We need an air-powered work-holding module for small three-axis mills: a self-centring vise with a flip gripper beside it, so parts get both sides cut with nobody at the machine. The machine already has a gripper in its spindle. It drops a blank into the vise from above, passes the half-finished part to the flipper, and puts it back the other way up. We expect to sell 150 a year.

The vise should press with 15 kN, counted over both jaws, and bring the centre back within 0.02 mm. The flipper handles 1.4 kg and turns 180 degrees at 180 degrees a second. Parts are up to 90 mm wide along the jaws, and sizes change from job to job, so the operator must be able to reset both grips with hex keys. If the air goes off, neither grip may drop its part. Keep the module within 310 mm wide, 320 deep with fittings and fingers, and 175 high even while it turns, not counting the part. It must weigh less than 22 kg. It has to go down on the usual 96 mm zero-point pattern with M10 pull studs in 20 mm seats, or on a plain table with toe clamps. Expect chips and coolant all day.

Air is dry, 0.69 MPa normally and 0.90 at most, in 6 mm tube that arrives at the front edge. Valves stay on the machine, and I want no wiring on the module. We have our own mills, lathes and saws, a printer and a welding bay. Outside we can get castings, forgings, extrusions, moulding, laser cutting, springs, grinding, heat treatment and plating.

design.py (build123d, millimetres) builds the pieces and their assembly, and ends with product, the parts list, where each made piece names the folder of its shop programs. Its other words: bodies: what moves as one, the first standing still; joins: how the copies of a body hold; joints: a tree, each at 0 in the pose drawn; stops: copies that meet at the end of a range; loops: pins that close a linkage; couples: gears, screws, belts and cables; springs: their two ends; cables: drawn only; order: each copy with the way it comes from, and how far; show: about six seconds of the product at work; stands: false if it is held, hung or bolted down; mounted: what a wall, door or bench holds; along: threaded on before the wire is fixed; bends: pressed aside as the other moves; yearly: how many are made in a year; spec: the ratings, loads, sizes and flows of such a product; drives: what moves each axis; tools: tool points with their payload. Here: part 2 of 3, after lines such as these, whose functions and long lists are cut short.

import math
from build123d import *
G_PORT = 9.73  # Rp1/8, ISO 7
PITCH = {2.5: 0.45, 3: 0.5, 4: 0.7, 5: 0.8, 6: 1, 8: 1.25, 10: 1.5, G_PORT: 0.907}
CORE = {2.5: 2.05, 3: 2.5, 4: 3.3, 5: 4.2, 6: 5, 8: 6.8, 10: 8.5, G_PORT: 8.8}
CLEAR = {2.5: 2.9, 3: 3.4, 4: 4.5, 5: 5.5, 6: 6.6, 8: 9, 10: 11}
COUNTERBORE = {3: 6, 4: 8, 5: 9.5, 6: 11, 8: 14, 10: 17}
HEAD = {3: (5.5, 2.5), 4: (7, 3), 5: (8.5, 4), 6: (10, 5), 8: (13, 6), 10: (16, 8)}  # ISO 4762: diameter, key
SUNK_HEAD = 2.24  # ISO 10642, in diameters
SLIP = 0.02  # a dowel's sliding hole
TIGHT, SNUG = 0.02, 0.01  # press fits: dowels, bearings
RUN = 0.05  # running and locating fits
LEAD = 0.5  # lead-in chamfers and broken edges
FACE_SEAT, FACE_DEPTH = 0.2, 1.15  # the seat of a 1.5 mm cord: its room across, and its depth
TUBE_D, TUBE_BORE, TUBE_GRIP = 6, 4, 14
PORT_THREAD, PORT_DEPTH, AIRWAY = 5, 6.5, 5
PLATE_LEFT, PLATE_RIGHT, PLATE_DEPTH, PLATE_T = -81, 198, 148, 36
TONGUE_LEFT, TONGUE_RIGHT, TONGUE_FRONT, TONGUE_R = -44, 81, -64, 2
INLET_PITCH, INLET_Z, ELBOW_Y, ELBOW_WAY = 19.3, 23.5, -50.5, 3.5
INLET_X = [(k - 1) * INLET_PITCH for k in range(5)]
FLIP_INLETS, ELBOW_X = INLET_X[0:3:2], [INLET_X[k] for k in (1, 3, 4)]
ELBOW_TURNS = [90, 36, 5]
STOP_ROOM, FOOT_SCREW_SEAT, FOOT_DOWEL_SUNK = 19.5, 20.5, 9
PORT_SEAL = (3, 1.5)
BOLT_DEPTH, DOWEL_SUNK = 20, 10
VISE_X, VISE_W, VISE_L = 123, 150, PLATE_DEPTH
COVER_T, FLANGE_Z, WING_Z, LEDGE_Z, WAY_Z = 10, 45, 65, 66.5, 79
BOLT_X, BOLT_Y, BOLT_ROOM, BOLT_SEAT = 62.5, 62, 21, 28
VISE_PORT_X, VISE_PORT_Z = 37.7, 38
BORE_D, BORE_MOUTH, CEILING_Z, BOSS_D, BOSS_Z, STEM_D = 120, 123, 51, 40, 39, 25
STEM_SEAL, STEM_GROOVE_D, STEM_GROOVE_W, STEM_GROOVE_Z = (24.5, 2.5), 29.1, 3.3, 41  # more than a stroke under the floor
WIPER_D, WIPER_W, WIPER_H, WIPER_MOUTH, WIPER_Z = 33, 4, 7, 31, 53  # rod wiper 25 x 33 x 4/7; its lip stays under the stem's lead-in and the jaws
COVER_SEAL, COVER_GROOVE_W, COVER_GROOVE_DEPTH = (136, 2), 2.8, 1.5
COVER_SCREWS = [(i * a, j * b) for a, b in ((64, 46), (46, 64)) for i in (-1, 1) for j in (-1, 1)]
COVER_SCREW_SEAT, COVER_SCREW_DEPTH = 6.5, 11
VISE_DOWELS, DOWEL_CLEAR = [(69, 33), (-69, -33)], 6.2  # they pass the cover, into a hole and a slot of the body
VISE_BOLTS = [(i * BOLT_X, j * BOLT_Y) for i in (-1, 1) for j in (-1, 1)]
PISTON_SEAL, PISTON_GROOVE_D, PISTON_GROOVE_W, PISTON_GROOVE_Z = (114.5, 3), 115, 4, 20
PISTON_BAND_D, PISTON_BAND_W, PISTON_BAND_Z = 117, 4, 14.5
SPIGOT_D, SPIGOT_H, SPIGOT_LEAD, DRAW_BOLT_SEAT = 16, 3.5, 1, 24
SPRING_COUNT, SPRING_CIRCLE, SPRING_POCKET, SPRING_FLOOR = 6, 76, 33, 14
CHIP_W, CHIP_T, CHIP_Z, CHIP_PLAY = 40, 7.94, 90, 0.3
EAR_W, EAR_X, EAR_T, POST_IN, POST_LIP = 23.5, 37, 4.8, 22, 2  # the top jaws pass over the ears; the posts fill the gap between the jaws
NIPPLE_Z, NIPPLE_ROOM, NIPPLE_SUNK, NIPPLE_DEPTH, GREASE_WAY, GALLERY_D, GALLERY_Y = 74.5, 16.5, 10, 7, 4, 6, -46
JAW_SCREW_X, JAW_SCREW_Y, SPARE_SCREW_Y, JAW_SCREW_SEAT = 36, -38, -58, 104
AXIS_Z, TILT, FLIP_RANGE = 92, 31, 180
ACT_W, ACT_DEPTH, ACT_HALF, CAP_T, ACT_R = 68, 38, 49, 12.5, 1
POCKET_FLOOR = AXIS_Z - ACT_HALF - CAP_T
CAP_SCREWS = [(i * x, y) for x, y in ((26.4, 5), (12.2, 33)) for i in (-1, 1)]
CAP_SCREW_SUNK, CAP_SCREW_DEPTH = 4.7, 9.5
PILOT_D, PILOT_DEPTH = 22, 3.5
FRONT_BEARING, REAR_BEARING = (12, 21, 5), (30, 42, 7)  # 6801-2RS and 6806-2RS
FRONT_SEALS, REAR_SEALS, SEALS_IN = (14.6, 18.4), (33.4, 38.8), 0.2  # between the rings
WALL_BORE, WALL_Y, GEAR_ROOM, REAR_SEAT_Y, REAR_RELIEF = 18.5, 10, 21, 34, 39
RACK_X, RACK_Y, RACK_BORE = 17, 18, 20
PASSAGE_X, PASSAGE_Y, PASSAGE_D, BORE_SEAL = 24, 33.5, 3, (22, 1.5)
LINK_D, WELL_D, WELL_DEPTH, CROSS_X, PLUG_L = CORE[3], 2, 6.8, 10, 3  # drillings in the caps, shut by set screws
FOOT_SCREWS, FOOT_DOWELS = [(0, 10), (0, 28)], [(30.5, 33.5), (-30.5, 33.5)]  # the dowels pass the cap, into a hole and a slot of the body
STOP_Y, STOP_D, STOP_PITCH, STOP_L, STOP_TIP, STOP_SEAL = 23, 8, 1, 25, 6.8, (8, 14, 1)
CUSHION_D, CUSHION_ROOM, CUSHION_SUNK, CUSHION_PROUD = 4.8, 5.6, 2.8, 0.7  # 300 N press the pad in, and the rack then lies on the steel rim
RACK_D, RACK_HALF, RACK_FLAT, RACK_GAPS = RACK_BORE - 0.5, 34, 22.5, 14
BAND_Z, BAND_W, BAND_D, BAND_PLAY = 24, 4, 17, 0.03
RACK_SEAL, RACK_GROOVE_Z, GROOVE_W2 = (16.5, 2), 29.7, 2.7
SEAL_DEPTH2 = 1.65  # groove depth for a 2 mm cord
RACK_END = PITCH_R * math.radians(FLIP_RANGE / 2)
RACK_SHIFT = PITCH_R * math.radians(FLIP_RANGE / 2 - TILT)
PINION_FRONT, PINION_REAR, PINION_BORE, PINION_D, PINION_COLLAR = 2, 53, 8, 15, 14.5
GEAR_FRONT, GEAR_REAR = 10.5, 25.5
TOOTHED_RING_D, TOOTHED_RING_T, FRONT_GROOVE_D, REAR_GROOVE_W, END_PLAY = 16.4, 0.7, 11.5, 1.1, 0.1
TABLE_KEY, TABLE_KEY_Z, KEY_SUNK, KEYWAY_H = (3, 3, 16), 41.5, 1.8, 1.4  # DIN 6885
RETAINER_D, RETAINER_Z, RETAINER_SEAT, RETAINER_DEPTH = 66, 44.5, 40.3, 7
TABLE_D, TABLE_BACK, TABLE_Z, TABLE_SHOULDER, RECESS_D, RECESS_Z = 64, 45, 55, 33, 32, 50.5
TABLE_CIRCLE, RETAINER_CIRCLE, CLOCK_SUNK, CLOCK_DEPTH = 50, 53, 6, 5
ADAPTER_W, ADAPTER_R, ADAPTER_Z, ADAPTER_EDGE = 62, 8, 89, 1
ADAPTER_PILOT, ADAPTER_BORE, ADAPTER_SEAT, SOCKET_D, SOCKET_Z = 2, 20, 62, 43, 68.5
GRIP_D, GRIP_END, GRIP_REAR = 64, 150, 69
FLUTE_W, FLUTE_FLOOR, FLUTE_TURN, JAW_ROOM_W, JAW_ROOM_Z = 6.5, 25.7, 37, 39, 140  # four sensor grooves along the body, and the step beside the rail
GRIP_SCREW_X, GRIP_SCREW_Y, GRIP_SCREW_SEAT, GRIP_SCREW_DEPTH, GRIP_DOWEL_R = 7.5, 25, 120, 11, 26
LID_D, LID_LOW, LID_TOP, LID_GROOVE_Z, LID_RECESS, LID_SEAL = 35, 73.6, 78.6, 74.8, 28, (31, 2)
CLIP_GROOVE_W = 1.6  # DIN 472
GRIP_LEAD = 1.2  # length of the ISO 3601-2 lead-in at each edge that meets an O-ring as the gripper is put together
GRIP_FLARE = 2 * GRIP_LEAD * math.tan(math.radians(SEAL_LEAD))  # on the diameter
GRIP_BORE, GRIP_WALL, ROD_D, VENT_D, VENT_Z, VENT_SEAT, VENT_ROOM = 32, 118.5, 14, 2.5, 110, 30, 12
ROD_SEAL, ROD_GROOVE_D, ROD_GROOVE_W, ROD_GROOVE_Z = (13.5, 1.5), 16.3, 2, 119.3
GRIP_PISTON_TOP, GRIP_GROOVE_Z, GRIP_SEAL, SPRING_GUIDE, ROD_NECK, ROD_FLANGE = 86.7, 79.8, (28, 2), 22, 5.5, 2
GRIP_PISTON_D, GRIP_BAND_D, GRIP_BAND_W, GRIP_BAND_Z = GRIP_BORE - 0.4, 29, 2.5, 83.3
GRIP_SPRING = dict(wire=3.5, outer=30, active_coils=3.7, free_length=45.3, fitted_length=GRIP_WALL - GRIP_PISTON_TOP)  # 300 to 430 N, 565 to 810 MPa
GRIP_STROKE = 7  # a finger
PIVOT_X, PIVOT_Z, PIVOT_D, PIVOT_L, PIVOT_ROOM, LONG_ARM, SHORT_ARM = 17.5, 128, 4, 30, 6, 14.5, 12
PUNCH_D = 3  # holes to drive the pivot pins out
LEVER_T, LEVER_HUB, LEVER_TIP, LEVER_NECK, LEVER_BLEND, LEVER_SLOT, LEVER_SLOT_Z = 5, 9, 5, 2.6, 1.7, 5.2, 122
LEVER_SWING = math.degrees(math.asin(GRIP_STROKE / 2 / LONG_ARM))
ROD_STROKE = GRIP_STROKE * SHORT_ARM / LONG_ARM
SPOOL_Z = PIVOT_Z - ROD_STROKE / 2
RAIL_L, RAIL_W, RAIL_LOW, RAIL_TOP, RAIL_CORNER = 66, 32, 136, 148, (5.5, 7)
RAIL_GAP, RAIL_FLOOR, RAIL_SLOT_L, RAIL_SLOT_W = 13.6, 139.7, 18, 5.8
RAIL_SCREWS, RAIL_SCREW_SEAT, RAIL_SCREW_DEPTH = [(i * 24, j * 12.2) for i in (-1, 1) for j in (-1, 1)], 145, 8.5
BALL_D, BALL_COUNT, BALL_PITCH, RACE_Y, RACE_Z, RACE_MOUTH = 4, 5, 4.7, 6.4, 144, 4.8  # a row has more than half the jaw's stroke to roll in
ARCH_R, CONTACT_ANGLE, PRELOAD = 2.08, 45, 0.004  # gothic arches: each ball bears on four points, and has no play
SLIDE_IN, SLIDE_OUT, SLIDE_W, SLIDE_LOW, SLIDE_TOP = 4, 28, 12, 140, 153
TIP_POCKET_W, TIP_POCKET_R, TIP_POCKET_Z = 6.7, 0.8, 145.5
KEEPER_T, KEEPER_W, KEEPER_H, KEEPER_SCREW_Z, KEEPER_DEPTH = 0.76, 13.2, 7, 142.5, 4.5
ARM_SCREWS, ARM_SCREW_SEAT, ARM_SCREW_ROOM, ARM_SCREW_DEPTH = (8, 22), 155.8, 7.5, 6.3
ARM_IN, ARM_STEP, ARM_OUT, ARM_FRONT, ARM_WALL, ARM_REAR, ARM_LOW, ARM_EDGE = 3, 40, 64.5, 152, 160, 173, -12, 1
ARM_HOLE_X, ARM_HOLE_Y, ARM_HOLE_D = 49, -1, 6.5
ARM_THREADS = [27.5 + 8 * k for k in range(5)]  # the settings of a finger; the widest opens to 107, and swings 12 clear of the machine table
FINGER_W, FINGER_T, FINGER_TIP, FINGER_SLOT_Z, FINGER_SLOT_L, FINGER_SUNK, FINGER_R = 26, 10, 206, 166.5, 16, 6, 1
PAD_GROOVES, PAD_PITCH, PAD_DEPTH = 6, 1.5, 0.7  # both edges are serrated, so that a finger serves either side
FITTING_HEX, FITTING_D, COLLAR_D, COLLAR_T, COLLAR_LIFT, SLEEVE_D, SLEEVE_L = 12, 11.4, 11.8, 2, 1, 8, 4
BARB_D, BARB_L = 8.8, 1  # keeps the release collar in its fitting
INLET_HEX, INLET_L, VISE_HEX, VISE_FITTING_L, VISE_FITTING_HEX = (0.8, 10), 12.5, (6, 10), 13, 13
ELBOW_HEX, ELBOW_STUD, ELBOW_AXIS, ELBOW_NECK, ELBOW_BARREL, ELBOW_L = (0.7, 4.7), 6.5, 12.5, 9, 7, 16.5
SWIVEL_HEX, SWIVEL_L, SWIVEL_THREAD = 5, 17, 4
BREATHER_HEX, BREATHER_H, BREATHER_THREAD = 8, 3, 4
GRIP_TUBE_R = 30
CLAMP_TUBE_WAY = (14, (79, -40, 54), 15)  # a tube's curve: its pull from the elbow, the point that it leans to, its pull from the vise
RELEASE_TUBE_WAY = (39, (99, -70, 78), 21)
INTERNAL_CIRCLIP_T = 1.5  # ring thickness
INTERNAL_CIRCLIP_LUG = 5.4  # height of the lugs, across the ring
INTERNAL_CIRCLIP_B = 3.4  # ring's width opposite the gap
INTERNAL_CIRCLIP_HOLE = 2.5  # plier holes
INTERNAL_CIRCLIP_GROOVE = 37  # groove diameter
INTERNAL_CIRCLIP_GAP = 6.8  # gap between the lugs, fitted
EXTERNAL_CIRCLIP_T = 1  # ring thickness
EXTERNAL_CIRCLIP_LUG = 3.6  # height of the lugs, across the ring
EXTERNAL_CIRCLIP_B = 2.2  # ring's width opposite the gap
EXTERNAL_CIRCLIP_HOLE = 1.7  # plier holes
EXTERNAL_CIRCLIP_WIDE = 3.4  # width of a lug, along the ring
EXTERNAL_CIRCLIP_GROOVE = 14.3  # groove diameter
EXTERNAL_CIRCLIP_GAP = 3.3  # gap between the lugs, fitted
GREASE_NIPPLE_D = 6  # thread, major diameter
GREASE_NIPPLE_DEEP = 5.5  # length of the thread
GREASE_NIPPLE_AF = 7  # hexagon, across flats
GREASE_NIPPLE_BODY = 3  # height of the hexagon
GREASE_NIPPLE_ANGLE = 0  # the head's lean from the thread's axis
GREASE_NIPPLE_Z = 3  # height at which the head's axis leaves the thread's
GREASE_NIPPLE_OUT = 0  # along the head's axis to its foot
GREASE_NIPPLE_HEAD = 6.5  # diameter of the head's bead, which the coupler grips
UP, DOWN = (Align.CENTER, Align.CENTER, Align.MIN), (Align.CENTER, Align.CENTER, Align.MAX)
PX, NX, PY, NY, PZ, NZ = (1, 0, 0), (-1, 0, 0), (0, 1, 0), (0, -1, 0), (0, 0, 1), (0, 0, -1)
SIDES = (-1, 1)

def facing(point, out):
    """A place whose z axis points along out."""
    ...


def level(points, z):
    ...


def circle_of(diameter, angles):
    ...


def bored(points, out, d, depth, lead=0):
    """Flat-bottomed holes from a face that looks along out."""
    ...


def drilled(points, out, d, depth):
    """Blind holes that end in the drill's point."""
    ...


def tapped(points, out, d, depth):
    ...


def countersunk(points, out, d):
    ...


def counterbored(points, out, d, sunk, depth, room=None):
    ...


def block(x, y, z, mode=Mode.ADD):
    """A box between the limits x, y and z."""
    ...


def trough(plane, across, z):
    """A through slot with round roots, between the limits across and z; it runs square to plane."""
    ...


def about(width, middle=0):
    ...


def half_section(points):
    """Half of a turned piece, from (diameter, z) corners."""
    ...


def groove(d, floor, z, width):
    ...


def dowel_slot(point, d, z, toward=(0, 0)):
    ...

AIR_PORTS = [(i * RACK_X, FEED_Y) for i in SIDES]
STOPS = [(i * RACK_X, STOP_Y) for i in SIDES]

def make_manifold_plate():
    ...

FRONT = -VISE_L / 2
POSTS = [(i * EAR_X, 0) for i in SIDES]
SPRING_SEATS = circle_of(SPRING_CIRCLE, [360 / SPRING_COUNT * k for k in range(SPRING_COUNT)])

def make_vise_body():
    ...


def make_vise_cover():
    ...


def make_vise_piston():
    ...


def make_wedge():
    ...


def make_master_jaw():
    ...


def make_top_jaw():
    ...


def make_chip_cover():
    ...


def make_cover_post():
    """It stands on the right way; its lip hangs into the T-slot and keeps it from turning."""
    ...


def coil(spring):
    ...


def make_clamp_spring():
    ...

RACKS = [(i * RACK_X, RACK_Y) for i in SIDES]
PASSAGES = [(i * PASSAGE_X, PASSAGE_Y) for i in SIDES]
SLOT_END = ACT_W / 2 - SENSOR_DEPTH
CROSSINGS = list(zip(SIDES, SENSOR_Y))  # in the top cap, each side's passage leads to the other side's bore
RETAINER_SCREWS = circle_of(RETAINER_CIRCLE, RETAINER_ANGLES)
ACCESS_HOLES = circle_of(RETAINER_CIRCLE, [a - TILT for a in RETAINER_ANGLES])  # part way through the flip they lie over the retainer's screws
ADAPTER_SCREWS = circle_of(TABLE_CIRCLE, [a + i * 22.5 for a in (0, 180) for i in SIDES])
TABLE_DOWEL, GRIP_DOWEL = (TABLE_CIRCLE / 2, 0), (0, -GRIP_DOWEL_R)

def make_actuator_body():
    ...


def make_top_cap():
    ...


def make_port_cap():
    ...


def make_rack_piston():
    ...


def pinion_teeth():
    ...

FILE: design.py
def make_pinion():
    journal, collar = FRONT_BEARING[0], PILOT_DEPTH + FRONT_BEARING[2]
    with BuildPart() as pinion:
        revolve(half_section([(0, PINION_FRONT), (journal - 0.6, PINION_FRONT), (journal, PINION_FRONT + 0.3),
                              *groove(journal, FRONT_GROOVE_D, PILOT_DEPTH - TOOTHED_RING_T, TOOTHED_RING_T), (journal, collar), (PINION_COLLAR, collar),
                              (PINION_COLLAR, GEAR_FRONT), (PINION_D - SLIP, GEAR_FRONT), *groove(PINION_D - SLIP, EXTERNAL_CIRCLIP_GROOVE, RECESS_Z + END_PLAY, REAR_GROOVE_W),
                              (PINION_D - SLIP, PINION_REAR - LEAD), (PINION_D - SLIP - 2 * LEAD, PINION_REAR), (0, PINION_REAR)]), Axis.Z)
        extrude(Pos(Z=GEAR_FRONT) * pinion_teeth(), GEAR_REAR - GEAR_FRONT, dir=PZ)
        bored([(0, 0, PINION_FRONT)], NZ, PINION_BORE, PINION_REAR - PINION_FRONT)
        with BuildSketch(Plane.YZ.offset(PINION_D / 2)):
            with Locations((0, TABLE_KEY_Z)):
                SlotOverall(TABLE_KEY[2], TABLE_KEY[0], rotation=90)
        extrude(amount=-KEY_SUNK, mode=Mode.SUBTRACT)
    return pinion.part


def make_bearing_retainer():
    seat, lip = REAR_BEARING[1], REAR_SEAT_Y + REAR_BEARING[2]
    with BuildPart() as retainer:
        revolve(half_section([(seat + 2 * LEAD, ACT_DEPTH), (RETAINER_D, ACT_DEPTH), (RETAINER_D, RETAINER_Z - LEAD), (RETAINER_D - 2 * LEAD, RETAINER_Z),
                              (REAR_RELIEF, RETAINER_Z), (REAR_RELIEF, lip), (seat, lip), (seat, ACT_DEPTH + LEAD)]), Axis.Z)
        counterbored(level(RETAINER_SCREWS, RETAINER_Z), PZ, 4, RETAINER_Z - RETAINER_SEAT, RETAINER_Z - ACT_DEPTH)
    return retainer.part


def make_rotary_table():
    hub, shoulder = REAR_BEARING[0] + SNUG, REAR_SEAT_Y + REAR_BEARING[2]
    with BuildPart() as table:
        revolve(half_section([(PINION_D + 2 * LEAD, REAR_SEAT_Y), (hub - 2 * LEAD, REAR_SEAT_Y), (hub, REAR_SEAT_Y + LEAD), (hub, shoulder), (TABLE_SHOULDER, shoulder),
                              (TABLE_SHOULDER, TABLE_BACK), (TABLE_D - 2 * LEAD, TABLE_BACK), (TABLE_D, TABLE_BACK + LEAD), (TABLE_D, TABLE_Z - LEAD),
                              (TABLE_D - 2 * LEAD, TABLE_Z), (RECESS_D + 2 * LEAD, TABLE_Z), (RECESS_D, TABLE_Z - LEAD), (RECESS_D, RECESS_Z),
                              (PINION_D, RECESS_Z), (PINION_D, REAR_SEAT_Y + LEAD)]), Axis.Z)
        block((0, PINION_D / 2 + KEYWAY_H), about(TABLE_KEY[0]), (REAR_SEAT_Y, RECESS_Z), Mode.SUBTRACT)
        bored(level(ADAPTER_SCREWS, TABLE_Z), PZ, 6, TABLE_Z - TABLE_BACK)
        bored(level(ACCESS_HOLES, TABLE_Z), PZ, COUNTERBORE[4], TABLE_Z - TABLE_BACK)
        bored(level([TABLE_DOWEL], TABLE_Z), PZ, 4 - TIGHT, TABLE_Z - TABLE_BACK)
    return table.part


# ================================================================ gripper
GRIP_SCREWS = [(i * GRIP_SCREW_X, j * GRIP_SCREW_Y) for i in SIDES for j in SIDES]
TIP_X = PIVOT_X - GRIP_STROKE / 2
RACES = [(j * RACE_Y, RACE_Z) for j in SIDES]
BALLS = [((SLIDE_IN + SLIDE_OUT) / 2 + BALL_PITCH * (k - (BALL_COUNT - 1) / 2), y, z) for y, z in RACES for k in range(BALL_COUNT)]
SLIDE_ENDS = [(SLIDE_IN, NX), (SLIDE_OUT, PX)]
PAD_HEIGHTS = [FINGER_T / 2 + PAD_PITCH * (k - (PAD_GROOVES - 1) / 2) for k in range(PAD_GROOVES)]


def adapter_outline():
    with BuildSketch() as outline:
        RectangleRounded(ADAPTER_W, ADAPTER_W, ADAPTER_R)
    return outline.sketch


def make_gripper_adapter():
    with BuildPart() as adapter:
        extrude(Pos(Z=TABLE_Z) * adapter_outline(), ADAPTER_Z - TABLE_Z)
        chamfer(adapter.edges().group_by(Axis.Z)[-1], ADAPTER_EDGE)
        with Locations((0, 0, TABLE_Z)):
            Cylinder((RECESS_D - RUN) / 2, ADAPTER_PILOT, align=DOWN)
        chamfer(adapter.edges().group_by(Axis.Z)[0], LEAD)
        bored([(0, 0, ADAPTER_Z)], PZ, SOCKET_D, ADAPTER_Z - SOCKET_Z, LEAD)
        bored([(0, 0, ADAPTER_Z)], PZ, ADAPTER_BORE, ADAPTER_Z - TABLE_Z + ADAPTER_PILOT)
        counterbored(level(ADAPTER_SCREWS, ADAPTER_Z), PZ, 6, ADAPTER_Z - ADAPTER_SEAT, ADAPTER_Z - TABLE_Z)
        tapped(level(GRIP_SCREWS, ADAPTER_Z), PZ, 4, GRIP_SCREW_DEPTH)
        dowel_slot(TABLE_DOWEL, 4, (TABLE_Z, TABLE_Z + CLOCK_DEPTH))
        dowel_slot(GRIP_DOWEL, 4, (ADAPTER_Z - CLOCK_DEPTH, ADAPTER_Z))
    return adapter.part


def make_gripper_body():
    spigot = SOCKET_D - RUN
    with BuildPart() as body:
        revolve(half_section([(LID_D + GRIP_FLARE, GRIP_REAR), (spigot - 2 * LEAD, GRIP_REAR), (spigot, GRIP_REAR + LEAD), (spigot, ADAPTER_Z), (GRIP_D, ADAPTER_Z),
                              (GRIP_D, GRIP_END - LEAD), (GRIP_D - 2 * LEAD, GRIP_END), (ROD_D, GRIP_END),
                              *groove(ROD_D, ROD_GROOVE_D, ROD_GROOVE_Z, ROD_GROOVE_W)[::-1], (ROD_D, GRIP_WALL), (GRIP_BORE, GRIP_WALL),
                              (GRIP_BORE, LID_TOP + GRIP_LEAD), (GRIP_BORE + GRIP_FLARE, LID_TOP), (LID_D, LID_TOP), (LID_D, LID_LOW + GRIP_LEAD), (LID_D + GRIP_FLARE, LID_LOW),
                              *groove(LID_D, INTERNAL_CIRCLIP_GROOVE, LID_LOW, -CLIP_GROOVE_W)[1:], (LID_D, GRIP_REAR + GRIP_LEAD)]), Axis.Z)
        block(about(GRIP_D), about(RAIL_W + 2 * RUN), (RAIL_LOW, GRIP_END), Mode.SUBTRACT)
        block(about(GRIP_D), about(JAW_ROOM_W), (JAW_ROOM_Z, GRIP_END), Mode.SUBTRACT)
        block(about(GRIP_D), about(LEVER_SLOT), (LEVER_SLOT_Z, RAIL_LOW), Mode.SUBTRACT)
        with Locations(*[Rot(Z=turn + i * FLUTE_TURN) for turn in (0, 180) for i in SIDES]):
            block(about(FLUTE_W), (FLUTE_FLOOR, GRIP_D / 2), (ADAPTER_Z, GRIP_END), Mode.SUBTRACT)
        counterbored(level(GRIP_SCREWS, GRIP_END), PZ, 4, GRIP_END - GRIP_SCREW_SEAT, GRIP_END - ADAPTER_Z)
        tapped(level(RAIL_SCREWS, RAIL_LOW), PZ, 3, RAIL_SCREW_DEPTH)
        bored([(i * PIVOT_X, -GRIP_D / 2, PIVOT_Z) for i in SIDES], NY, PIVOT_ROOM, (GRIP_D - PIVOT_L) / 2)
        drilled([(i * PIVOT_X, -PIVOT_L / 2, PIVOT_Z) for i in SIDES], NY, PIVOT_D - TIGHT, PIVOT_L + 1)
        bored([(i * PIVOT_X, GRIP_D / 2, PIVOT_Z) for i in SIDES], PY, PUNCH_D, (GRIP_D - PIVOT_L) / 2)
        # the spring's room breathes through a filter, which looks sideways at both stops
        bored([(-GRIP_D / 2, 0, VENT_Z)], NX, VENT_ROOM, GRIP_D / 2 - VENT_SEAT)
        bored([(-VENT_SEAT, 0, VENT_Z)], NX, CORE[5], VENT_SEAT)
        bored([(-VENT_SEAT, 0, VENT_Z)], NX, 5, BREATHER_THREAD + 2)
        drilled(level([GRIP_DOWEL], ADAPTER_Z), NZ, 4 - TIGHT, CLOCK_SUNK + 1)
    return body.part


def make_gripper_piston():
    head, rod, shoulder = GRIP_PISTON_D, ROD_D - 2 * RUN, GRIP_WALL - ROD_STROKE
    spool = LEVER_TIP + RUN
    neck, end = SPOOL_Z - spool / 2, SPOOL_Z + spool / 2 + ROD_FLANGE
    with BuildPart() as piston:
        revolve(half_section([(0, LID_TOP), (head - 2 * LEAD, LID_TOP), (head, LID_TOP + LEAD), *groove(head, GRIP_BORE - 2 * SEAL_DEPTH2, GRIP_GROOVE_Z, GROOVE_W2),
                              *groove(head, GRIP_BAND_D, GRIP_BAND_Z, GRIP_BAND_W), (head, GRIP_PISTON_TOP - LEAD), (head - 2 * LEAD, GRIP_PISTON_TOP),
                              (SPRING_GUIDE, GRIP_PISTON_TOP), (SPRING_GUIDE, shoulder), (rod, shoulder), (rod, neck - GRIP_LEAD), (rod - GRIP_FLARE, neck),
                              *groove(rod, ROD_NECK, neck, spool)[1:], (rod, end - GRIP_LEAD), (rod - GRIP_FLARE, end), (0, end)]), Axis.Z)
    return piston.part


def make_gripper_cap():
    d = LID_D - 2 * RUN
    with BuildPart() as cap:
        revolve(half_section([(0, LID_LOW), (d, LID_LOW), *groove(d, LID_D - 2 * SEAL_DEPTH2, LID_GROOVE_Z, GROOVE_W2), (d, LID_TOP - LEAD), (d - 2 * LEAD, LID_TOP),
                              (LID_RECESS, LID_TOP), (LID_RECESS, LID_TOP - 1), (0, LID_TOP - 1)]), Axis.Z)
        bored([(0, 0, LID_LOW)], NZ, 5, LID_TOP - LID_LOW)
    return cap.part


def make_gripper_spring():
    return coil(GRIP_SPRING)


def lever_outline():
    """A bell crank about its pivot: the long arm points to the jaw, the short one to the rod."""
    with BuildSketch() as outline:
        Circle(LEVER_HUB / 2)
        for arm, turn in ((LONG_ARM, 90), (SHORT_ARM, 180)):
            with Locations(Rot(Z=turn)):
                Polygon((0, -LEVER_HUB / 2), (arm - LEVER_TIP / 2, -LEVER_NECK / 2), (arm, -LEVER_NECK / 2), (arm, LEVER_NECK / 2),
                        (arm - LEVER_TIP / 2, LEVER_NECK / 2), (0, LEVER_HUB / 2), align=None)
                with Locations((arm, 0)):
                    Circle(LEVER_TIP / 2)
        offset(amount=LEVER_BLEND)
        offset(amount=-LEVER_BLEND)
    return outline.sketch


def make_lever():
    with BuildPart() as lever:
        extrude(lever_outline(), LEVER_T / 2, both=True)
        Hole((PIVOT_D + RUN) / 2)
    return lever.part


def rail_outline():
    with BuildSketch() as outline:
        Rectangle(RAIL_L, RAIL_W)
        for i in SIDES:
            for j in SIDES:
                x, y = i * RAIL_L / 2, j * RAIL_W / 2
                Polygon(*[(x, y), (x - i * RAIL_CORNER[0], y), (x, y - j * RAIL_CORNER[1])][::i * j], align=None, mode=Mode.SUBTRACT)
    return outline.sketch


def arch_centres(y, side):
    """The centres (y, z) of a raceway's two flanks; side = 1 in the rail, -1 in the jaw."""
    reach, angle = ARCH_R - (BALL_D - PRELOAD) / 2, math.radians(CONTACT_ANGLE)
    return [(y - side * math.copysign(reach * math.cos(angle), y), RACE_Z + k * reach * math.sin(angle)) for k in SIDES]


def raceways(x, side):
    """Two gothic-arch grooves between the limits x, with a lead-in at each end."""
    for y, z in RACES:
        with BuildSketch(Plane.YZ.offset(x[0])) as arch:
            for centre, mode in zip(arch_centres(y, side), (Mode.ADD, Mode.INTERSECT)):
                with Locations(centre):
                    Circle(ARCH_R, mode=mode)
        extrude(arch.sketch, x[1] - x[0], dir=PX, mode=Mode.SUBTRACT)
        for end, out in zip(x, (NX, PX)):
            countersunk([(end, y, z)], out, RACE_MOUTH)


def make_guide_rail():
    with BuildPart() as rail:
        extrude(Pos(Z=RAIL_LOW) * rail_outline(), RAIL_TOP - RAIL_LOW)
        trough(Plane.YZ, about(RAIL_GAP), (RAIL_FLOOR, GRIP_END))
        raceways(about(RAIL_L), 1)
        with BuildSketch(Plane.XY.offset(RAIL_LOW)):
            with GridLocations(2 * PIVOT_X, 1, 2, 1):
                SlotOverall(RAIL_SLOT_L, RAIL_SLOT_W)
        extrude(amount=RAIL_FLOOR - RAIL_LOW, mode=Mode.SUBTRACT)
        counterbored(level(RAIL_SCREWS, RAIL_TOP), PZ, 3, RAIL_TOP - RAIL_SCREW_SEAT, RAIL_TOP - RAIL_LOW)
    return rail.part


def make_gripper_jaw():
    with BuildPart() as jaw:
        block((SLIDE_IN, SLIDE_OUT), about(SLIDE_W), (SLIDE_LOW, SLIDE_TOP))
        with BuildSketch(Plane.XY.offset(SLIDE_LOW)):
            with Locations((TIP_X, 0)):
                RectangleRounded(LEVER_TIP + 2 * RUN, TIP_POCKET_W, TIP_POCKET_R)
        extrude(amount=TIP_POCKET_Z - SLIDE_LOW, mode=Mode.SUBTRACT)
        chamfer(jaw.faces().sort_by(Axis.Z)[0].inner_wires()[0].edges(), LEAD)
        raceways((SLIDE_IN, SLIDE_OUT), -1)
        for x, out in SLIDE_ENDS:
            tapped([(x, 0, KEEPER_SCREW_Z)], out, 2.5, KEEPER_DEPTH)
        tapped([(x, 0, SLIDE_TOP) for x in ARM_SCREWS], PZ, 4, ARM_SCREW_DEPTH)
    return jaw.part


def make_ball_keeper():
    """Its origin is on the screw; it reaches past the middle of both ball rows."""
    with BuildPart() as keeper:
        with BuildSketch():
            with Locations((0, SLIDE_LOW - KEEPER_SCREW_Z)):
                RectangleRounded(KEEPER_W, KEEPER_H, 1, align=(Align.CENTER, Align.MIN))
            Circle(CLEAR[2.5] / 2, mode=Mode.SUBTRACT)
        extrude(amount=KEEPER_T)
    return keeper.part


def finger_adapter(side):
    """side = 1 for the jaw on +x."""
    with BuildPart() as arm:
        block((ARM_IN, ARM_OUT), (ARM_LOW, FINGER_T / 2), (ARM_FRONT, ARM_REAR))
        chamfer(arm.edges().filter_by(Axis.Z), ARM_EDGE)
        block((ARM_IN, ARM_OUT), about(FINGER_T), (ARM_WALL, ARM_REAR), Mode.SUBTRACT)
        block((ARM_IN, ARM_STEP), (ARM_LOW, FINGER_T / 2), (ARM_FRONT, SLIDE_TOP), Mode.SUBTRACT)
        counterbored([(x, 0, ARM_WALL) for x in ARM_SCREWS], PZ, 4, ARM_WALL - ARM_SCREW_SEAT, ARM_WALL - SLIDE_TOP, ARM_SCREW_ROOM)
        bored([(ARM_HOLE_X, ARM_HOLE_Y, ARM_WALL)], PZ, ARM_HOLE_D, ARM_WALL - ARM_FRONT)
        bored([(x, ARM_LOW, FINGER_SLOT_Z) for x in ARM_THREADS], NY, 4, -FINGER_T / 2 - ARM_LOW)
        if side < 0:
            mirror(about=Plane.YZ, mode=Mode.REPLACE)
    return arm.part


def make_left_finger_adapter():
    return finger_adapter(1)


def make_right_finger_adapter():
    return finger_adapter(-1)


def finger_outline():
    with BuildSketch() as outline:
        with Locations((0, (FINGER_TIP - ARM_WALL) / 2)):
            RectangleRounded(FINGER_W, FINGER_TIP - ARM_WALL, FINGER_R)
    return outline.sketch


def make_finger():
    """It lies flat, its heel on y = 0."""
    with BuildPart() as finger:
        extrude(finger_outline(), FINGER_T)
        chamfer(finger.edges().group_by(Axis.Z)[-1], LEAD)
        for width, depth in ((CLEAR[4], FINGER_T), (COUNTERBORE[4] - 0.5, FINGER_SUNK)):
            with BuildSketch(Plane.XY.offset(FINGER_T)):
                with Locations((0, FINGER_SLOT_Z - ARM_WALL)):
                    SlotCenterToCenter(FINGER_SLOT_L, width)
            extrude(amount=-depth, mode=Mode.SUBTRACT)
        for i in SIDES:  # the pads: vee grooves along the finger, across which the part's weight pulls
            with BuildSketch(Plane.XZ.offset(ARM_WALL - ARM_REAR)):
                with Locations(*[(i * FINGER_W / 2, z) for z in PAD_HEIGHTS]):
                    RegularPolygon(PAD_DEPTH, 4)
            extrude(amount=FINGER_TIP - ARM_REAR, dir=PY, mode=Mode.SUBTRACT)
            countersunk([(i * FINGER_W / 2, ARM_REAR - ARM_WALL, z) for z in PAD_HEIGHTS], (i, 0, 0), 2 * PAD_DEPTH)
    return finger.part


# ================================================================ bought parts
def hexagon(across, z0, z1, mode=Mode.ADD):
    with BuildSketch(Plane.XY.offset(z0)) as section:
        RegularPolygon(across / 2, 6, major_radius=False)
    extrude(section.sketch, z1 - z0, mode=mode)


def crowned_hexagon(across, z0, z1):
    with BuildPart() as nut:
        hexagon(across, z0, z1)
        revolve(half_section([(0, z0), (across, z0), (1.3 * across, z0 + 0.1 * across), (1.3 * across, z1 - 0.1 * across), (across - 0.1, z1), (0, z1)]), Axis.Z, mode=Mode.INTERSECT)
    return nut.part


def shank(d, length):
    return [(0, -length), (d - PITCH[d], -length), (d, PITCH[d] / 2 - length)]


def make_cap_screw(d, length):
    head, key = HEAD[d]
    with BuildPart() as screw:
        revolve(half_section([*shank(d, length), (d, 0), (head, 0), (head, 0.9 * d), (head - 0.2 * d, d), (0, d)]), Axis.Z)
        hexagon(key, 0.45 * d, d, Mode.SUBTRACT)
    return screw.part


def make_sunk_screw(d, length):
    with BuildPart() as screw:
        revolve(half_section([*shank(d, length), (d, (1 - SUNK_HEAD) * d / 2), (SUNK_HEAD * d, 0), (0, 0)]), Axis.Z)
        hexagon(4, -3, 0, Mode.SUBTRACT)
    return screw.part


def make_keeper_screw():
    with BuildPart() as screw:
        revolve(half_section([*shank(2.5, 4), (2.5, 0), (4.7, 0), (4.7, 0.2), (4.3, 0.6), (2, 1.4), (0, 1.4)]), Axis.Z)
        hexagon(1.5, 0.4, 1.4, Mode.SUBTRACT)
    return screw.part


def make_plug(d):
    with BuildPart() as plug:
        revolve(half_section([*shank(d, PLUG_L), (d, 0), (0, 0)]), Axis.Z)
        hexagon(d / 2, -1.2, 0, Mode.SUBTRACT)
    return plug.part


def make_stop_screw():
    """Its origin is on the steel rim of its tip."""
    with BuildPart() as screw:
        revolve(half_section([(0, -STOP_L), (STOP_TIP, -STOP_L), (STOP_D, LEAD - STOP_L), (STOP_D, -LEAD), (STOP_TIP, 0), (0, 0)]), Axis.Z)
        bored([(0, 0, 0)], PZ, CUSHION_ROOM, CUSHION_SUNK)
        hexagon(STOP_D / 2, -STOP_L, STOP_D / 2 - STOP_L, Mode.SUBTRACT)
    return screw.part


def make_stop_cushion():
    with BuildPart() as pad:
        with Locations((0, 0, -CUSHION_SUNK)):
            Cylinder(CUSHION_D / 2, CUSHION_SUNK + CUSHION_PROUD, align=UP)
    return pad.part


def make_breather():
    with BuildPart() as breather:
        revolve(half_section([*shank(5, BREATHER_THREAD), (5, 1), (BREATHER_HEX - 1, 1), (BREATHER_HEX - 1, BREATHER_H + 1), (0, BREATHER_H + 1)]), Axis.Z)
        add(crowned_hexagon(BREATHER_HEX, 0, BREATHER_H))
        bored([(0, 0, -BREATHER_THREAD)], NZ, VENT_D, BREATHER_THREAD + BREATHER_H)
        bored(level(circle_of(1.5, (0, 120, 240)), BREATHER_H + 1), PZ, 0.8, 1)
    return breather.part


def make_wiper():
    stem = STEM_D - RUN
    with BuildPart() as wiper:
        revolve(half_section([(STEM_D + 1, 0), (WIPER_D, 0), (WIPER_D, WIPER_W), (WIPER_MOUTH - 1, WIPER_W), (STEM_D + 0.6, WIPER_H), (stem - 0.3, WIPER_H), (STEM_D + 1, WIPER_W)]), Axis.Z)
    return wiper.part


def make_wear_ring(floor, bore, width):
    return make_ring(floor, bore - BAND_PLAY, width - 0.1, split=1)


def make_lock_nut():
    with BuildPart() as nut:
        add(crowned_hexagon(13, 0, 4))
        bored([(0, 0, 0)], NZ, STOP_D, 4)
    return nut.part


def make_ring(inner, outer, width, split=0):
    with BuildPart() as ring:
        with BuildSketch():
            Circle(outer / 2)
            Circle(inner / 2, mode=Mode.SUBTRACT)
            if split:
                Rectangle(outer, split, align=(Align.MIN, Align.CENTER), mode=Mode.SUBTRACT)
        extrude(amount=width)
    return ring.part


def make_o_ring(size):
    with BuildPart() as ring:
        Torus((size[0] + size[1]) / 2, size[1] / 2)
    return ring.part


def make_dowel(d, length):
    with BuildPart() as pin:
        Cylinder(d / 2, length, align=UP)
        chamfer(pin.edges().filter_by(GeomType.CIRCLE), 0.3)
    return pin.part


def make_key(size):
    with BuildPart() as key:
        with BuildSketch():
            SlotOverall(size[2], size[0])
        extrude(amount=size[1])
    return key.part


def make_ball():
    with BuildPart() as ball:
        Sphere(BALL_D / 2)
    return ball.part


def make_toothed_ring():
    with BuildPart() as ring:
        with BuildSketch():
            Circle(TOOTHED_RING_D / 2)
            Circle(FRONT_GROOVE_D / 2, mode=Mode.SUBTRACT)
            with PolarLocations(TOOTHED_RING_D / 2, 12):
                Circle(0.9, mode=Mode.SUBTRACT)
            Rectangle(1, TOOTHED_RING_D, align=(Align.CENTER, Align.MAX), mode=Mode.SUBTRACT)
        extrude(amount=TOOTHED_RING_T)
    return ring.part


def make_internal_circlip_ring():
    outer = INTERNAL_CIRCLIP_GROOVE / 2  # it presses on the groove's floor
    reach, across = outer - INTERNAL_CIRCLIP_LUG + INTERNAL_CIRCLIP_HOLE, INTERNAL_CIRCLIP_GAP / 2 + INTERNAL_CIRCLIP_HOLE  # a plier hole from the middle of the ring, and of the gap
    turn = math.asin(across / reach)
    with BuildPart() as ring:
        with BuildSketch() as flat:
            Circle(outer + INTERNAL_CIRCLIP_B)
            with Locations((0, -0.2 * INTERNAL_CIRCLIP_B)):
                Circle(outer - 0.8 * INTERNAL_CIRCLIP_B, mode=Mode.SUBTRACT)  # off centre: the ring thins towards its lugs
            with Locations(Location((0, 0, 0), (0, 0, math.degrees(turn)))):
                with Locations((-INTERNAL_CIRCLIP_GAP / 4, -outer)):
                    Rectangle(2 * INTERNAL_CIRCLIP_HOLE + INTERNAL_CIRCLIP_GAP / 2, 2 * INTERNAL_CIRCLIP_LUG)
            mirror(about=Plane.YZ)
            Circle(outer, mode=Mode.INTERSECT)
            Rectangle(INTERNAL_CIRCLIP_GAP, 2 * outer, align=(Align.CENTER, Align.MAX), mode=Mode.SUBTRACT)
            fillet(flat.vertices(), 0.2 * INTERNAL_CIRCLIP_B)
            with Locations(*[(side * across, -reach * math.cos(turn)) for side in (-1, 1)]):
                Circle(INTERNAL_CIRCLIP_HOLE / 2, mode=Mode.SUBTRACT)  # for the pliers
        extrude(amount=INTERNAL_CIRCLIP_T)
    return ring.part

def make_external_circlip_ring():
    inner = EXTERNAL_CIRCLIP_GROOVE / 2  # it sits on the groove's floor
    across = EXTERNAL_CIRCLIP_GAP / 2 + EXTERNAL_CIRCLIP_WIDE / 2  # from the middle to a plier hole
    with BuildPart() as ring:
        with BuildSketch() as flat:
            with Locations((0, 0.2 * EXTERNAL_CIRCLIP_B)):
                Circle(inner + 0.8 * EXTERNAL_CIRCLIP_B)  # off centre: the ring thins towards its lugs
            with Locations((-across, -0.6 * inner), (across, -0.6 * inner)):
                Rectangle(EXTERNAL_CIRCLIP_WIDE, inner + EXTERNAL_CIRCLIP_LUG, align=(Align.CENTER, Align.MAX))
            Circle(inner + EXTERNAL_CIRCLIP_LUG, mode=Mode.INTERSECT)
            Circle(inner, mode=Mode.SUBTRACT)
            Rectangle(EXTERNAL_CIRCLIP_GAP, inner + 2 * EXTERNAL_CIRCLIP_LUG, align=(Align.CENTER, Align.MAX), mode=Mode.SUBTRACT)
            fillet(flat.vertices(), 0.15 * EXTERNAL_CIRCLIP_B)
            down = math.sqrt((inner + EXTERNAL_CIRCLIP_LUG - EXTERNAL_CIRCLIP_HOLE) ** 2 - across**2)
            with Locations((-across, -down), (across, -down)):
                Circle(EXTERNAL_CIRCLIP_HOLE / 2, mode=Mode.SUBTRACT)  # for the pliers
        extrude(amount=EXTERNAL_CIRCLIP_T)
    return ring.part


def make_grease_nipple_nipple():
    lean = math.radians(GREASE_NIPPLE_ANGLE)
    along = (math.sin(lean), 0, math.cos(lean))
    with BuildPart() as nipple:
        Cylinder(GREASE_NIPPLE_D / 2, GREASE_NIPPLE_DEEP, align=(Align.CENTER, Align.CENTER, Align.MAX))
        chamfer(nipple.edges().group_by(Axis.Z)[0], 0.6)
        with BuildSketch():
            RegularPolygon(GREASE_NIPPLE_AF / 2, 6, major_radius=False, rotation=30)  # a flat faces +x
        extrude(amount=GREASE_NIPPLE_BODY)
        with BuildSketch(Plane(origin=(0, 0, GREASE_NIPPLE_Z), x_dir=(along[2], 0, -along[0]), z_dir=(0, -1, 0))):  # half the head
            f = GREASE_NIPPLE_OUT
            Polygon((0, 0), (3, 0), (3, f), (2.45, f + 1.4), (2.45, f + 2.8), (GREASE_NIPPLE_HEAD / 2, f + 3.8), (GREASE_NIPPLE_HEAD / 2, f + 4.9), (1.6, f + 7.5), (0, f + 7.5), align=None)
        revolve(axis=Axis((0, 0, GREASE_NIPPLE_Z), along))
        with Locations(Plane(origin=(0, 0, GREASE_NIPPLE_Z), x_dir=(along[2], 0, -along[0]), z_dir=along).offset(GREASE_NIPPLE_OUT + 7.5)):
            Cylinder(1, 1, mode=Mode.SUBTRACT)
            with Locations((0, 0, -0.9)):
                Sphere(0.9)  # the ball that closes it
        with Locations((0, 0, -GREASE_NIPPLE_DEEP)):
            Cylinder(1.25, GREASE_NIPPLE_DEEP + GREASE_NIPPLE_Z, align=(Align.CENTER, Align.CENTER, Align.MIN), mode=Mode.SUBTRACT)
    return nipple.part


def tube_seat(mouth, out):
    """The room for collet and tube behind a push-in mouth."""
    bored([mouth], out, SLEEVE_D, SLEEVE_L)
    bored([Vector(mouth) - Vector(out) * (SLEEVE_L - BARB_L)], out, BARB_D, BARB_L)
    bored([mouth], out, TUBE_D, TUBE_GRIP - COLLAR_LIFT - COLLAR_T)


def make_straight_fitting(across, flats, length):
    with BuildPart() as fitting:
        revolve(half_section([*shank(G_PORT, PORT_THREAD), (G_PORT, 0), (across - 0.2, 0), (across - 0.2, flats[0] + 1), (FITTING_D, flats[0] + 1),
                              (FITTING_D, length - LEAD), (FITTING_D - 2 * LEAD, length), (0, length)]), Axis.Z)
        add(crowned_hexagon(across, *flats))
        tube_seat((0, 0, length), PZ)
        bored([(0, 0, length)], PZ, TUBE_BORE, length + PORT_THREAD)
    return fitting.part


def make_collar():
    """Its origin is on the mouth of the fitting."""
    top = COLLAR_LIFT + COLLAR_T
    with BuildPart() as collar:
        revolve(half_section([(TUBE_D, -SLEEVE_L), (BARB_D, -SLEEVE_L), (BARB_D, BARB_L - SLEEVE_L), (SLEEVE_D, BARB_L - SLEEVE_L), (SLEEVE_D, COLLAR_LIFT), (COLLAR_D, COLLAR_LIFT), (COLLAR_D, top - 0.9),
                              (COLLAR_D - 2.4, top), (TUBE_D + 0.6, top), (TUBE_D, top - 0.3)]), Axis.Z)
    return collar.part


def make_elbow_stud():
    with BuildPart() as stud:
        revolve(half_section([*shank(G_PORT, PORT_THREAD), (G_PORT, 0), (FITTING_HEX - 0.2, 0), (FITTING_HEX - 0.2, ELBOW_HEX[0] + 1), (ELBOW_NECK + 1, ELBOW_HEX[0] + 1),
                              (ELBOW_NECK + 1, ELBOW_STUD - LEAD), (ELBOW_NECK, ELBOW_STUD), (TUBE_D, ELBOW_STUD), (TUBE_D, ELBOW_STUD + 2.5), (0, ELBOW_STUD + 2.5)]), Axis.Z)
        add(crowned_hexagon(FITTING_HEX, *ELBOW_HEX))
        bored([(0, 0, -PORT_THREAD)], NZ, TUBE_BORE, PORT_THREAD + ELBOW_AXIS)
    return stud.part


def elbow_mouth(rise):
    """The mouth of an elbow whose barrel rises by so many degrees."""
    return Location((0, 0, ELBOW_AXIS), (0, 90 - rise, 0)) * Pos(Z=ELBOW_L)


def make_elbow_body(rise):
    knee, out = (0, 0, ELBOW_AXIS), (math.cos(math.radians(rise)), 0, math.sin(math.radians(rise)))
    with BuildPart() as elbow:
        with Locations((0, 0, ELBOW_STUD)):
            Cylinder(ELBOW_NECK / 2, ELBOW_AXIS - ELBOW_STUD, align=UP)
        with Locations(facing(knee, out)):
            Cylinder(ELBOW_NECK / 2 - 0.1, ELBOW_BARREL, align=UP)
        with Locations(facing(knee, PY)):
            Sphere(ELBOW_NECK / 2 + 0.1)
            Cylinder(2.8, ELBOW_NECK + 0.8)  # the boss that bears the size
        with Locations(facing(Vector(knee) + Vector(out) * ELBOW_BARREL, out)):
            Cylinder(FITTING_D / 2, ELBOW_L - ELBOW_BARREL - 1, align=UP)
            Cone(ELBOW_NECK / 2 - 0.2, FITTING_D / 2, 1.2, align=DOWN)
        tube_seat(elbow_mouth(rise).position, out)
        bored([elbow_mouth(rise).position], out, TUBE_BORE - 0.2, ELBOW_L + 1)
        bored([(0, 0, ELBOW_STUD)], NZ, TUBE_D, 2.5)
        bored([(0, 0, ELBOW_STUD)], NZ, TUBE_BORE, ELBOW_AXIS - ELBOW_STUD + 1)
    return elbow.part


def make_swivel_stud():
    with BuildPart() as stud:
        revolve(half_section([*shank(5, SWIVEL_THREAD), (5, 1), (SLEEVE_D, 1), (SLEEVE_D, SWIVEL_HEX + 2), (0, SWIVEL_HEX + 2)]), Axis.Z)
        add(crowned_hexagon(FITTING_HEX, 0, SWIVEL_HEX))
        bored([(0, 0, -SWIVEL_THREAD)], NZ, VENT_D, SWIVEL_THREAD + SWIVEL_L)
    return stud.part


def make_swivel_body():
    with BuildPart() as body:
        revolve(half_section([(SLEEVE_D + SLIP, SWIVEL_HEX), (FITTING_D, SWIVEL_HEX), (FITTING_D, SWIVEL_L + 3), (TUBE_D, SWIVEL_L + 3), (TUBE_D, SWIVEL_HEX + 3),
                              (TUBE_BORE, SWIVEL_HEX + 3), (TUBE_BORE, SWIVEL_HEX + 2), (SLEEVE_D + SLIP, SWIVEL_HEX + 2)]), Axis.Z)
    return body.part


def tube_along(path):
    with BuildPart() as tube:
        with BuildSketch(Plane(path @ 0, z_dir=path % 0)):
            Circle(TUBE_D / 2)
            Circle(TUBE_BORE / 2, mode=Mode.SUBTRACT)
        sweep(path=path)
    return tube.part


def elbow_place(k):
    return Location((ELBOW_X[k], ELBOW_Y, PLATE_T), (0, 0, ELBOW_TURNS[k]))


def make_gripper_tube():
    mouth, half = elbow_place(0) * elbow_mouth(45), math.sqrt(0.5)
    start = (mouth * Pos(Z=COLLAR_LIFT + COLLAR_T - TUBE_GRIP)).position
    with BuildLine() as way:
        FilletPolyline(start, start + Vector(0, 1, 1) * (AXIS_Z - start.Z), (0, LID_LOW - SWIVEL_HEX - 3, AXIS_Z), radius=GRIP_TUBE_R)
    return tube_along(way.wire())


def make_vise_tube(k, side, curve):
    leaving, middle, entering = curve
    mouth = elbow_place(k) * elbow_mouth(0) * Pos(Z=COLLAR_LIFT + COLLAR_T)
    port = Vector(VISE_X + side * VISE_PORT_X, -VISE_FITTING_L - COLLAR_LIFT - COLLAR_T, PLATE_T + VISE_PORT_Z)
    with BuildLine() as way:
        Line((mouth * Pos(Z=-TUBE_GRIP)).position, mouth.position)
        Bezier(mouth.position, (mouth * Pos(Z=leaving)).position, middle, port - Vector(0, entering, 0), port)
        Line(port, port + Vector(0, TUBE_GRIP, 0))
    return tube_along(way.wire())


# ================================================================ places
VISE = Pos(VISE_X, VISE_L / 2, PLATE_T)
JAWS = [VISE, VISE * Rot(Z=180)]
ACTUATOR = Pos(Z=AXIS_Z)
ALONG = Plane((0, 0, AXIS_Z), x_dir=NX, z_dir=PY).location
FLIP = ALONG * Rot(Z=TILT)
HANDS = [FLIP, FLIP * Rot(Z=180)]  # left, right
RACK_PLACES = [ACTUATOR * Location((i * RACK_X, RACK_Y, i * RACK_SHIFT), (0, 0, 90 - 90 * i)) for i in SIDES]
ELBOW_RISES = [45, 0, 0]
INLETS = [Location((x, TONGUE_FRONT, INLET_Z), (90, 0, turn)) for x, turn in zip(INLET_X, (-10, -15, 30, 20, 5))]
VISE_PORTS = [VISE * Location((i * VISE_PORT_X, FRONT, VISE_PORT_Z), (90, 0, 15 * i + 15)) for i in SIDES]
OVER = Rot(X=180)
STOP_Z = AXIS_Z - RACK_END - RACK_HALF
CAPS = [Pos(Z=POCKET_FLOOR), ACTUATOR * Pos(Z=ACT_HALF)]  # port cap, top cap
SEAL_HEIGHTS = [AXIS_Z + i * (ACT_HALF + FACE_DEPTH / 2) for i in SIDES]
KEEPERS = [place * Plane((x, 0, KEEPER_SCREW_Z), x_dir=(0, out[0], 0), z_dir=out).location for place in HANDS for x, out in SLIDE_ENDS]

if __name__ == "__main__":
    master_jaw, top_jaw, post, clamp_spring = make_master_jaw(), make_top_jaw(), make_cover_post(), make_clamp_spring()
    rack, lever, gripper_jaw, keeper, finger = make_rack_piston(), make_lever(), make_gripper_jaw(), make_ball_keeper(), make_finger()
    vise_bolt, m6x16, jaw_screw, chip_screw = make_cap_screw(10, 45), make_cap_screw(6, 16), make_cap_screw(8, 20), make_sunk_screw(6, 25)
    m6x20, m4x40, m4x16, m4x10, m4x8, m3x16 = [make_cap_screw(*size) for size in ((6, 20), (4, 40), (4, 16), (4, 10), (4, 8), (3, 16))]
    vise_dowel, clock_dowel, pivot_pin, nipple, ball = make_dowel(6, 30), make_dowel(4, 10), make_dowel(PIVOT_D, PIVOT_L), make_grease_nipple_nipple(), make_ball()
    rack_seal, port_seal, bore_seal, band = make_o_ring(RACK_SEAL), make_o_ring(PORT_SEAL), make_o_ring(BORE_SEAL), make_wear_ring(BAND_D, RACK_BORE, BAND_W)
    stop_screw, cushion, lock_nut, stop_seal = make_stop_screw(), make_stop_cushion(), make_lock_nut(), make_ring(*STOP_SEAL)
    keeper_screw, link_plug, cross_plug, foot_dowel = make_keeper_screw(), make_plug(3), make_plug(4), make_dowel(4, 30)
    inlet, vise_fitting, collar = make_straight_fitting(FITTING_HEX, INLET_HEX, INLET_L), make_straight_fitting(VISE_FITTING_HEX, VISE_HEX, VISE_FITTING_L), make_collar()
    stud, elbow, sleeve = make_elbow_stud(), make_elbow_body(0), make_ring(SLEEVE_D, FITTING_D - 0.4, 1)
    mouths = [elbow_place(k) * elbow_mouth(rise) for k, rise in enumerate(ELBOW_RISES)]
    assembly = Compound(children=[
        Location() * make_manifold_plate(),  # Manifold plate-1
        *[place * inlet for place in INLETS],  # Inlet fitting
        *[place * Pos(Z=INLET_L) * collar for place in INLETS],  # Inlet collar
        elbow_place(0) * Rot(Z=15) * stud,  # Half elbow stud-1
        elbow_place(0) * make_elbow_body(ELBOW_RISES[0]),  # Half elbow body-1
        mouths[0] * Pos(Z=-1) * sleeve,  # Half elbow sleeve-1
        mouths[0] * collar,  # Half elbow collar-1
        *[elbow_place(k) * Rot(Z=30 - ELBOW_TURNS[k]) * stud for k in (1, 2)],  # Elbow stud
        *[elbow_place(k) * elbow for k in (1, 2)],  # Elbow body
        *[mouth * Pos(Z=-1) * sleeve for mouth in mouths[1:]],  # Elbow sleeve
        *[mouth * collar for mouth in mouths[1:]],  # Elbow collar
        Location() * make_gripper_tube(),  # Gripper tube-1
        Location() * make_vise_tube(1, -1, CLAMP_TUBE_WAY),  # Clamp tube-1
        Location() * make_vise_tube(2, 1, RELEASE_TUBE_WAY),  # Release tube-1
        *[Pos(x, y, POCKET_FLOOR - FACE_DEPTH / 2) * port_seal for x, y in AIR_PORTS],  # Port O-ring
        *[Pos(x, y, POCKET_FLOOR - FOOT_DOWEL_SUNK) * foot_dowel for x, y in FOOT_DOWELS],  # Foot dowel
        *[Pos(x, y, FOOT_SCREW_SEAT) * OVER * m6x20 for x, y in FOOT_SCREWS],  # Foot screw
        *[VISE * Pos(x, y, -DOWEL_SUNK) * vise_dowel for x, y in VISE_DOWELS],  # Vise dowel
        *[VISE * Pos(x, y, BOLT_SEAT) * vise_bolt for x, y in VISE_BOLTS],  # Vise bolt

        VISE * make_vise_body(),  # Vise body-1
        VISE * make_vise_cover(),  # Vise cover-1
        VISE * Pos(Z=COVER_T - COVER_GROOVE_DEPTH / 2) * make_o_ring(COVER_SEAL),  # Cover O-ring-1
        *[VISE * Pos(x, y, COVER_SCREW_SEAT) * OVER * m6x16 for x, y in COVER_SCREWS],  # Cover screw
        VISE * Pos(Z=STEM_GROOVE_Z + STEM_GROOVE_W / 2) * make_o_ring(STEM_SEAL),  # Stem O-ring-1
        VISE * Pos(Z=WIPER_Z) * make_wiper(),  # Stem wiper-1
        VISE * make_vise_piston(),  # Vise piston-1
        VISE * Pos(Z=PISTON_GROOVE_Z + PISTON_GROOVE_W / 2) * make_o_ring(PISTON_SEAL),  # Vise piston O-ring-1
        VISE * Pos(Z=PISTON_BAND_Z + RUN) * make_wear_ring(PISTON_BAND_D, BORE_D, PISTON_BAND_W),  # Vise wear ring-1
        *[VISE * Pos(x, y, SPRING_FLOOR) * clamp_spring for x, y in SPRING_SEATS],  # Clamp spring
        VISE * make_wedge(),  # Wedge-1
        VISE * Pos(Z=DRAW_BOLT_SEAT - 1.5) * make_ring(10.7, 16, 1.5),  # Draw bolt seal-1
        VISE * Pos(Z=DRAW_BOLT_SEAT - 1.5) * OVER * make_cap_screw(10, 55),  # Draw bolt-1
        *[place * master_jaw for place in JAWS],  # Master jaw
        *[place * top_jaw for place in JAWS],  # Top jaw
        *[place * Pos(i * JAW_SCREW_X, JAW_SCREW_Y, JAW_SCREW_SEAT) * jaw_screw for place in JAWS for i in SIDES],  # Jaw screw
        *[place * Location((0, FRONT + NIPPLE_SUNK, NIPPLE_Z), (90, 0, 25)) * nipple for place in JAWS],  # Grease nipple
        *[place * post for place in JAWS],  # Cover post
        VISE * Pos(Z=CHIP_Z) * make_chip_cover(),  # Chip cover-1
        *[VISE * Pos(x, y, CHIP_Z + EAR_T) * chip_screw for x, y in POSTS],  # Chip cover screw
        *[place * vise_fitting for place in VISE_PORTS],  # Vise fitting
        *[place * Pos(Z=VISE_FITTING_L) * collar for place in VISE_PORTS],  # Vise fitting collar

        ACTUATOR * make_actuator_body(),  # Actuator body-1
        CAPS[1] * make_top_cap(),  # Top cap-1
        CAPS[0] * make_port_cap(),  # Port cap-1
        *[Pos(x, y, z) * bore_seal for z in SEAL_HEIGHTS for x, y in RACKS],  # Bore O-ring
        *[Pos(x, y, z) * port_seal for z in SEAL_HEIGHTS for x, y in PASSAGES],  # Passage O-ring
        *[place * facing((x, ACT_DEPTH, CAP_T / 2), PY) * link_plug for place in CAPS for x, _ in PASSAGES],  # Link plug
        *[CAPS[1] * facing((i * SLOT_END, y, CAP_T / 2), (i, 0, 0)) * cross_plug for i, y in CROSSINGS],  # Cross plug
        *[Pos(x, y, POCKET_FLOOR + CAP_SCREW_SUNK) * OVER * m4x16 for x, y in CAP_SCREWS],  # Cap screw
        *[ACTUATOR * Pos(x, y, ACT_HALF + CAP_T - CAP_SCREW_SUNK) * m4x16 for x, y in CAP_SCREWS],  # Cap screw
        *[Pos(x, y, STOP_Z) * stop_screw for x, y in STOPS],  # Stop screw
        *[Pos(x, y, STOP_Z) * cushion for x, y in STOPS],  # Stop cushion
        *[Pos(x, y, POCKET_FLOOR - STOP_SEAL[2]) * stop_seal for x, y in STOPS],  # Stop seal
        *[Pos(x, y, POCKET_FLOOR - STOP_SEAL[2]) * OVER * lock_nut for x, y in STOPS],  # Lock nut
        *[place * rack for place in RACK_PLACES],  # Rack piston
        *[place * Pos(Z=i * (RACK_GROOVE_Z + GROOVE_W2 / 2)) * rack_seal for place in RACK_PLACES for i in SIDES],  # Rack O-ring
        *[place * Location((0, 0, i * (BAND_Z + BAND_W / 2) - (BAND_W - 0.1) / 2), (0, 0, 90)) * band for place in RACK_PLACES for i in SIDES],  # Wear ring
        FLIP * make_pinion(),  # Pinion-1
        ALONG * Pos(Z=PILOT_DEPTH) * make_ring(FRONT_SEALS[1], *FRONT_BEARING[1:]),  # Front bearing outer ring-1
        ALONG * Pos(Z=PILOT_DEPTH + SEALS_IN) * make_ring(*FRONT_SEALS, FRONT_BEARING[2] - 2 * SEALS_IN),  # Front bearing seals-1
        FLIP * Pos(Z=PILOT_DEPTH) * make_ring(FRONT_BEARING[0], FRONT_SEALS[0] - 2 * RUN, FRONT_BEARING[2]),  # Front bearing inner ring-1
        ALONG * Pos(Z=PILOT_DEPTH - TOOTHED_RING_T) * make_toothed_ring(),  # Toothed ring-1
        ALONG * Pos(Z=REAR_SEAT_Y) * make_ring(REAR_SEALS[1], *REAR_BEARING[1:]),  # Rear bearing outer ring-1
        ALONG * Pos(Z=REAR_SEAT_Y + SEALS_IN) * make_ring(*REAR_SEALS, REAR_BEARING[2] - 2 * SEALS_IN),  # Rear bearing seals-1
        FLIP * Pos(Z=REAR_SEAT_Y) * make_ring(REAR_BEARING[0], REAR_SEALS[0] - 2 * RUN, REAR_BEARING[2]),  # Rear bearing inner ring-1
        ALONG * make_bearing_retainer(),  # Bearing retainer-1
        *[ALONG * Pos(x, y, RETAINER_SEAT) * m4x8 for x, y in RETAINER_SCREWS],  # Retainer screw
        FLIP * Location((PINION_D / 2 - KEY_SUNK, 0, TABLE_KEY_Z), (0, 90, 0)) * make_key(TABLE_KEY),  # Table key-1
        FLIP * make_rotary_table(),  # Rotary table-1
        FLIP * Pos(Z=RECESS_Z + END_PLAY) * make_external_circlip_ring(),  # Table circlip-1

        FLIP * Pos(*TABLE_DOWEL, TABLE_Z - CLOCK_SUNK) * clock_dowel,  # Clocking dowel-1
        FLIP * Pos(*GRIP_DOWEL, ADAPTER_Z + CLOCK_SUNK) * OVER * clock_dowel,  # Clocking dowel-2
        FLIP * make_gripper_adapter(),  # Gripper adapter-1
        *[FLIP * Pos(x, y, ADAPTER_SEAT) * m6x16 for x, y in ADAPTER_SCREWS],  # Adapter screw
        FLIP * make_gripper_body(),  # Gripper body-1
        *[FLIP * Pos(x, y, GRIP_SCREW_SEAT) * m4x40 for x, y in GRIP_SCREWS],  # Gripper screw
        FLIP * make_gripper_piston(),  # Gripper piston-1
        FLIP * Pos(Z=GRIP_GROOVE_Z + GROOVE_W2 / 2) * make_o_ring(GRIP_SEAL),  # Gripper piston O-ring-1
        FLIP * Pos(Z=GRIP_BAND_Z + RUN) * make_wear_ring(GRIP_BAND_D, GRIP_BORE, GRIP_BAND_W),  # Gripper wear ring-1
        FLIP * Pos(Z=ROD_GROOVE_Z + ROD_GROOVE_W / 2) * make_o_ring(ROD_SEAL),  # Rod O-ring-1
        FLIP * facing((-VENT_SEAT, 0, VENT_Z), NX) * make_breather(),  # Breather-1
        FLIP * Pos(Z=GRIP_PISTON_TOP) * make_gripper_spring(),  # Gripper spring-1
        FLIP * make_gripper_cap(),  # Gripper cap-1
        FLIP * Pos(Z=LID_GROOVE_Z + GROOVE_W2 / 2) * make_o_ring(LID_SEAL),  # Gripper cap O-ring-1
        FLIP * Pos(Z=LID_LOW - INTERNAL_CIRCLIP_T) * make_internal_circlip_ring(),  # Cap circlip-1
        FLIP * Pos(Z=LID_LOW) * OVER * make_swivel_stud(),  # Swivel stud-1
        ALONG * Pos(Z=LID_LOW) * OVER * make_swivel_body(),  # Swivel body-1
        *[place * Location((PIVOT_X, 0, PIVOT_Z), (90, 0, LEVER_SWING)) * lever for place in HANDS],  # Lever
        *[place * Location((PIVOT_X, PIVOT_L / 2, PIVOT_Z), (90, 0, 0)) * pivot_pin for place in HANDS],  # Pivot pin
        FLIP * make_guide_rail(),  # Guide rail-1
        *[FLIP * Pos(x, y, RAIL_SCREW_SEAT) * m3x16 for x, y in RAIL_SCREWS],  # Rail screw
        *[place * gripper_jaw for place in HANDS],  # Gripper jaw
        *[place * Pos(*centre) * ball for place in HANDS for centre in BALLS],  # Ball
        *[place * keeper for place in KEEPERS],  # Ball keeper
        *[place * Pos(Z=KEEPER_T) * keeper_screw for place in KEEPERS],  # Keeper screw
        FLIP * make_left_finger_adapter(),  # Left finger adapter-1
        FLIP * make_right_finger_adapter(),  # Right finger adapter-1
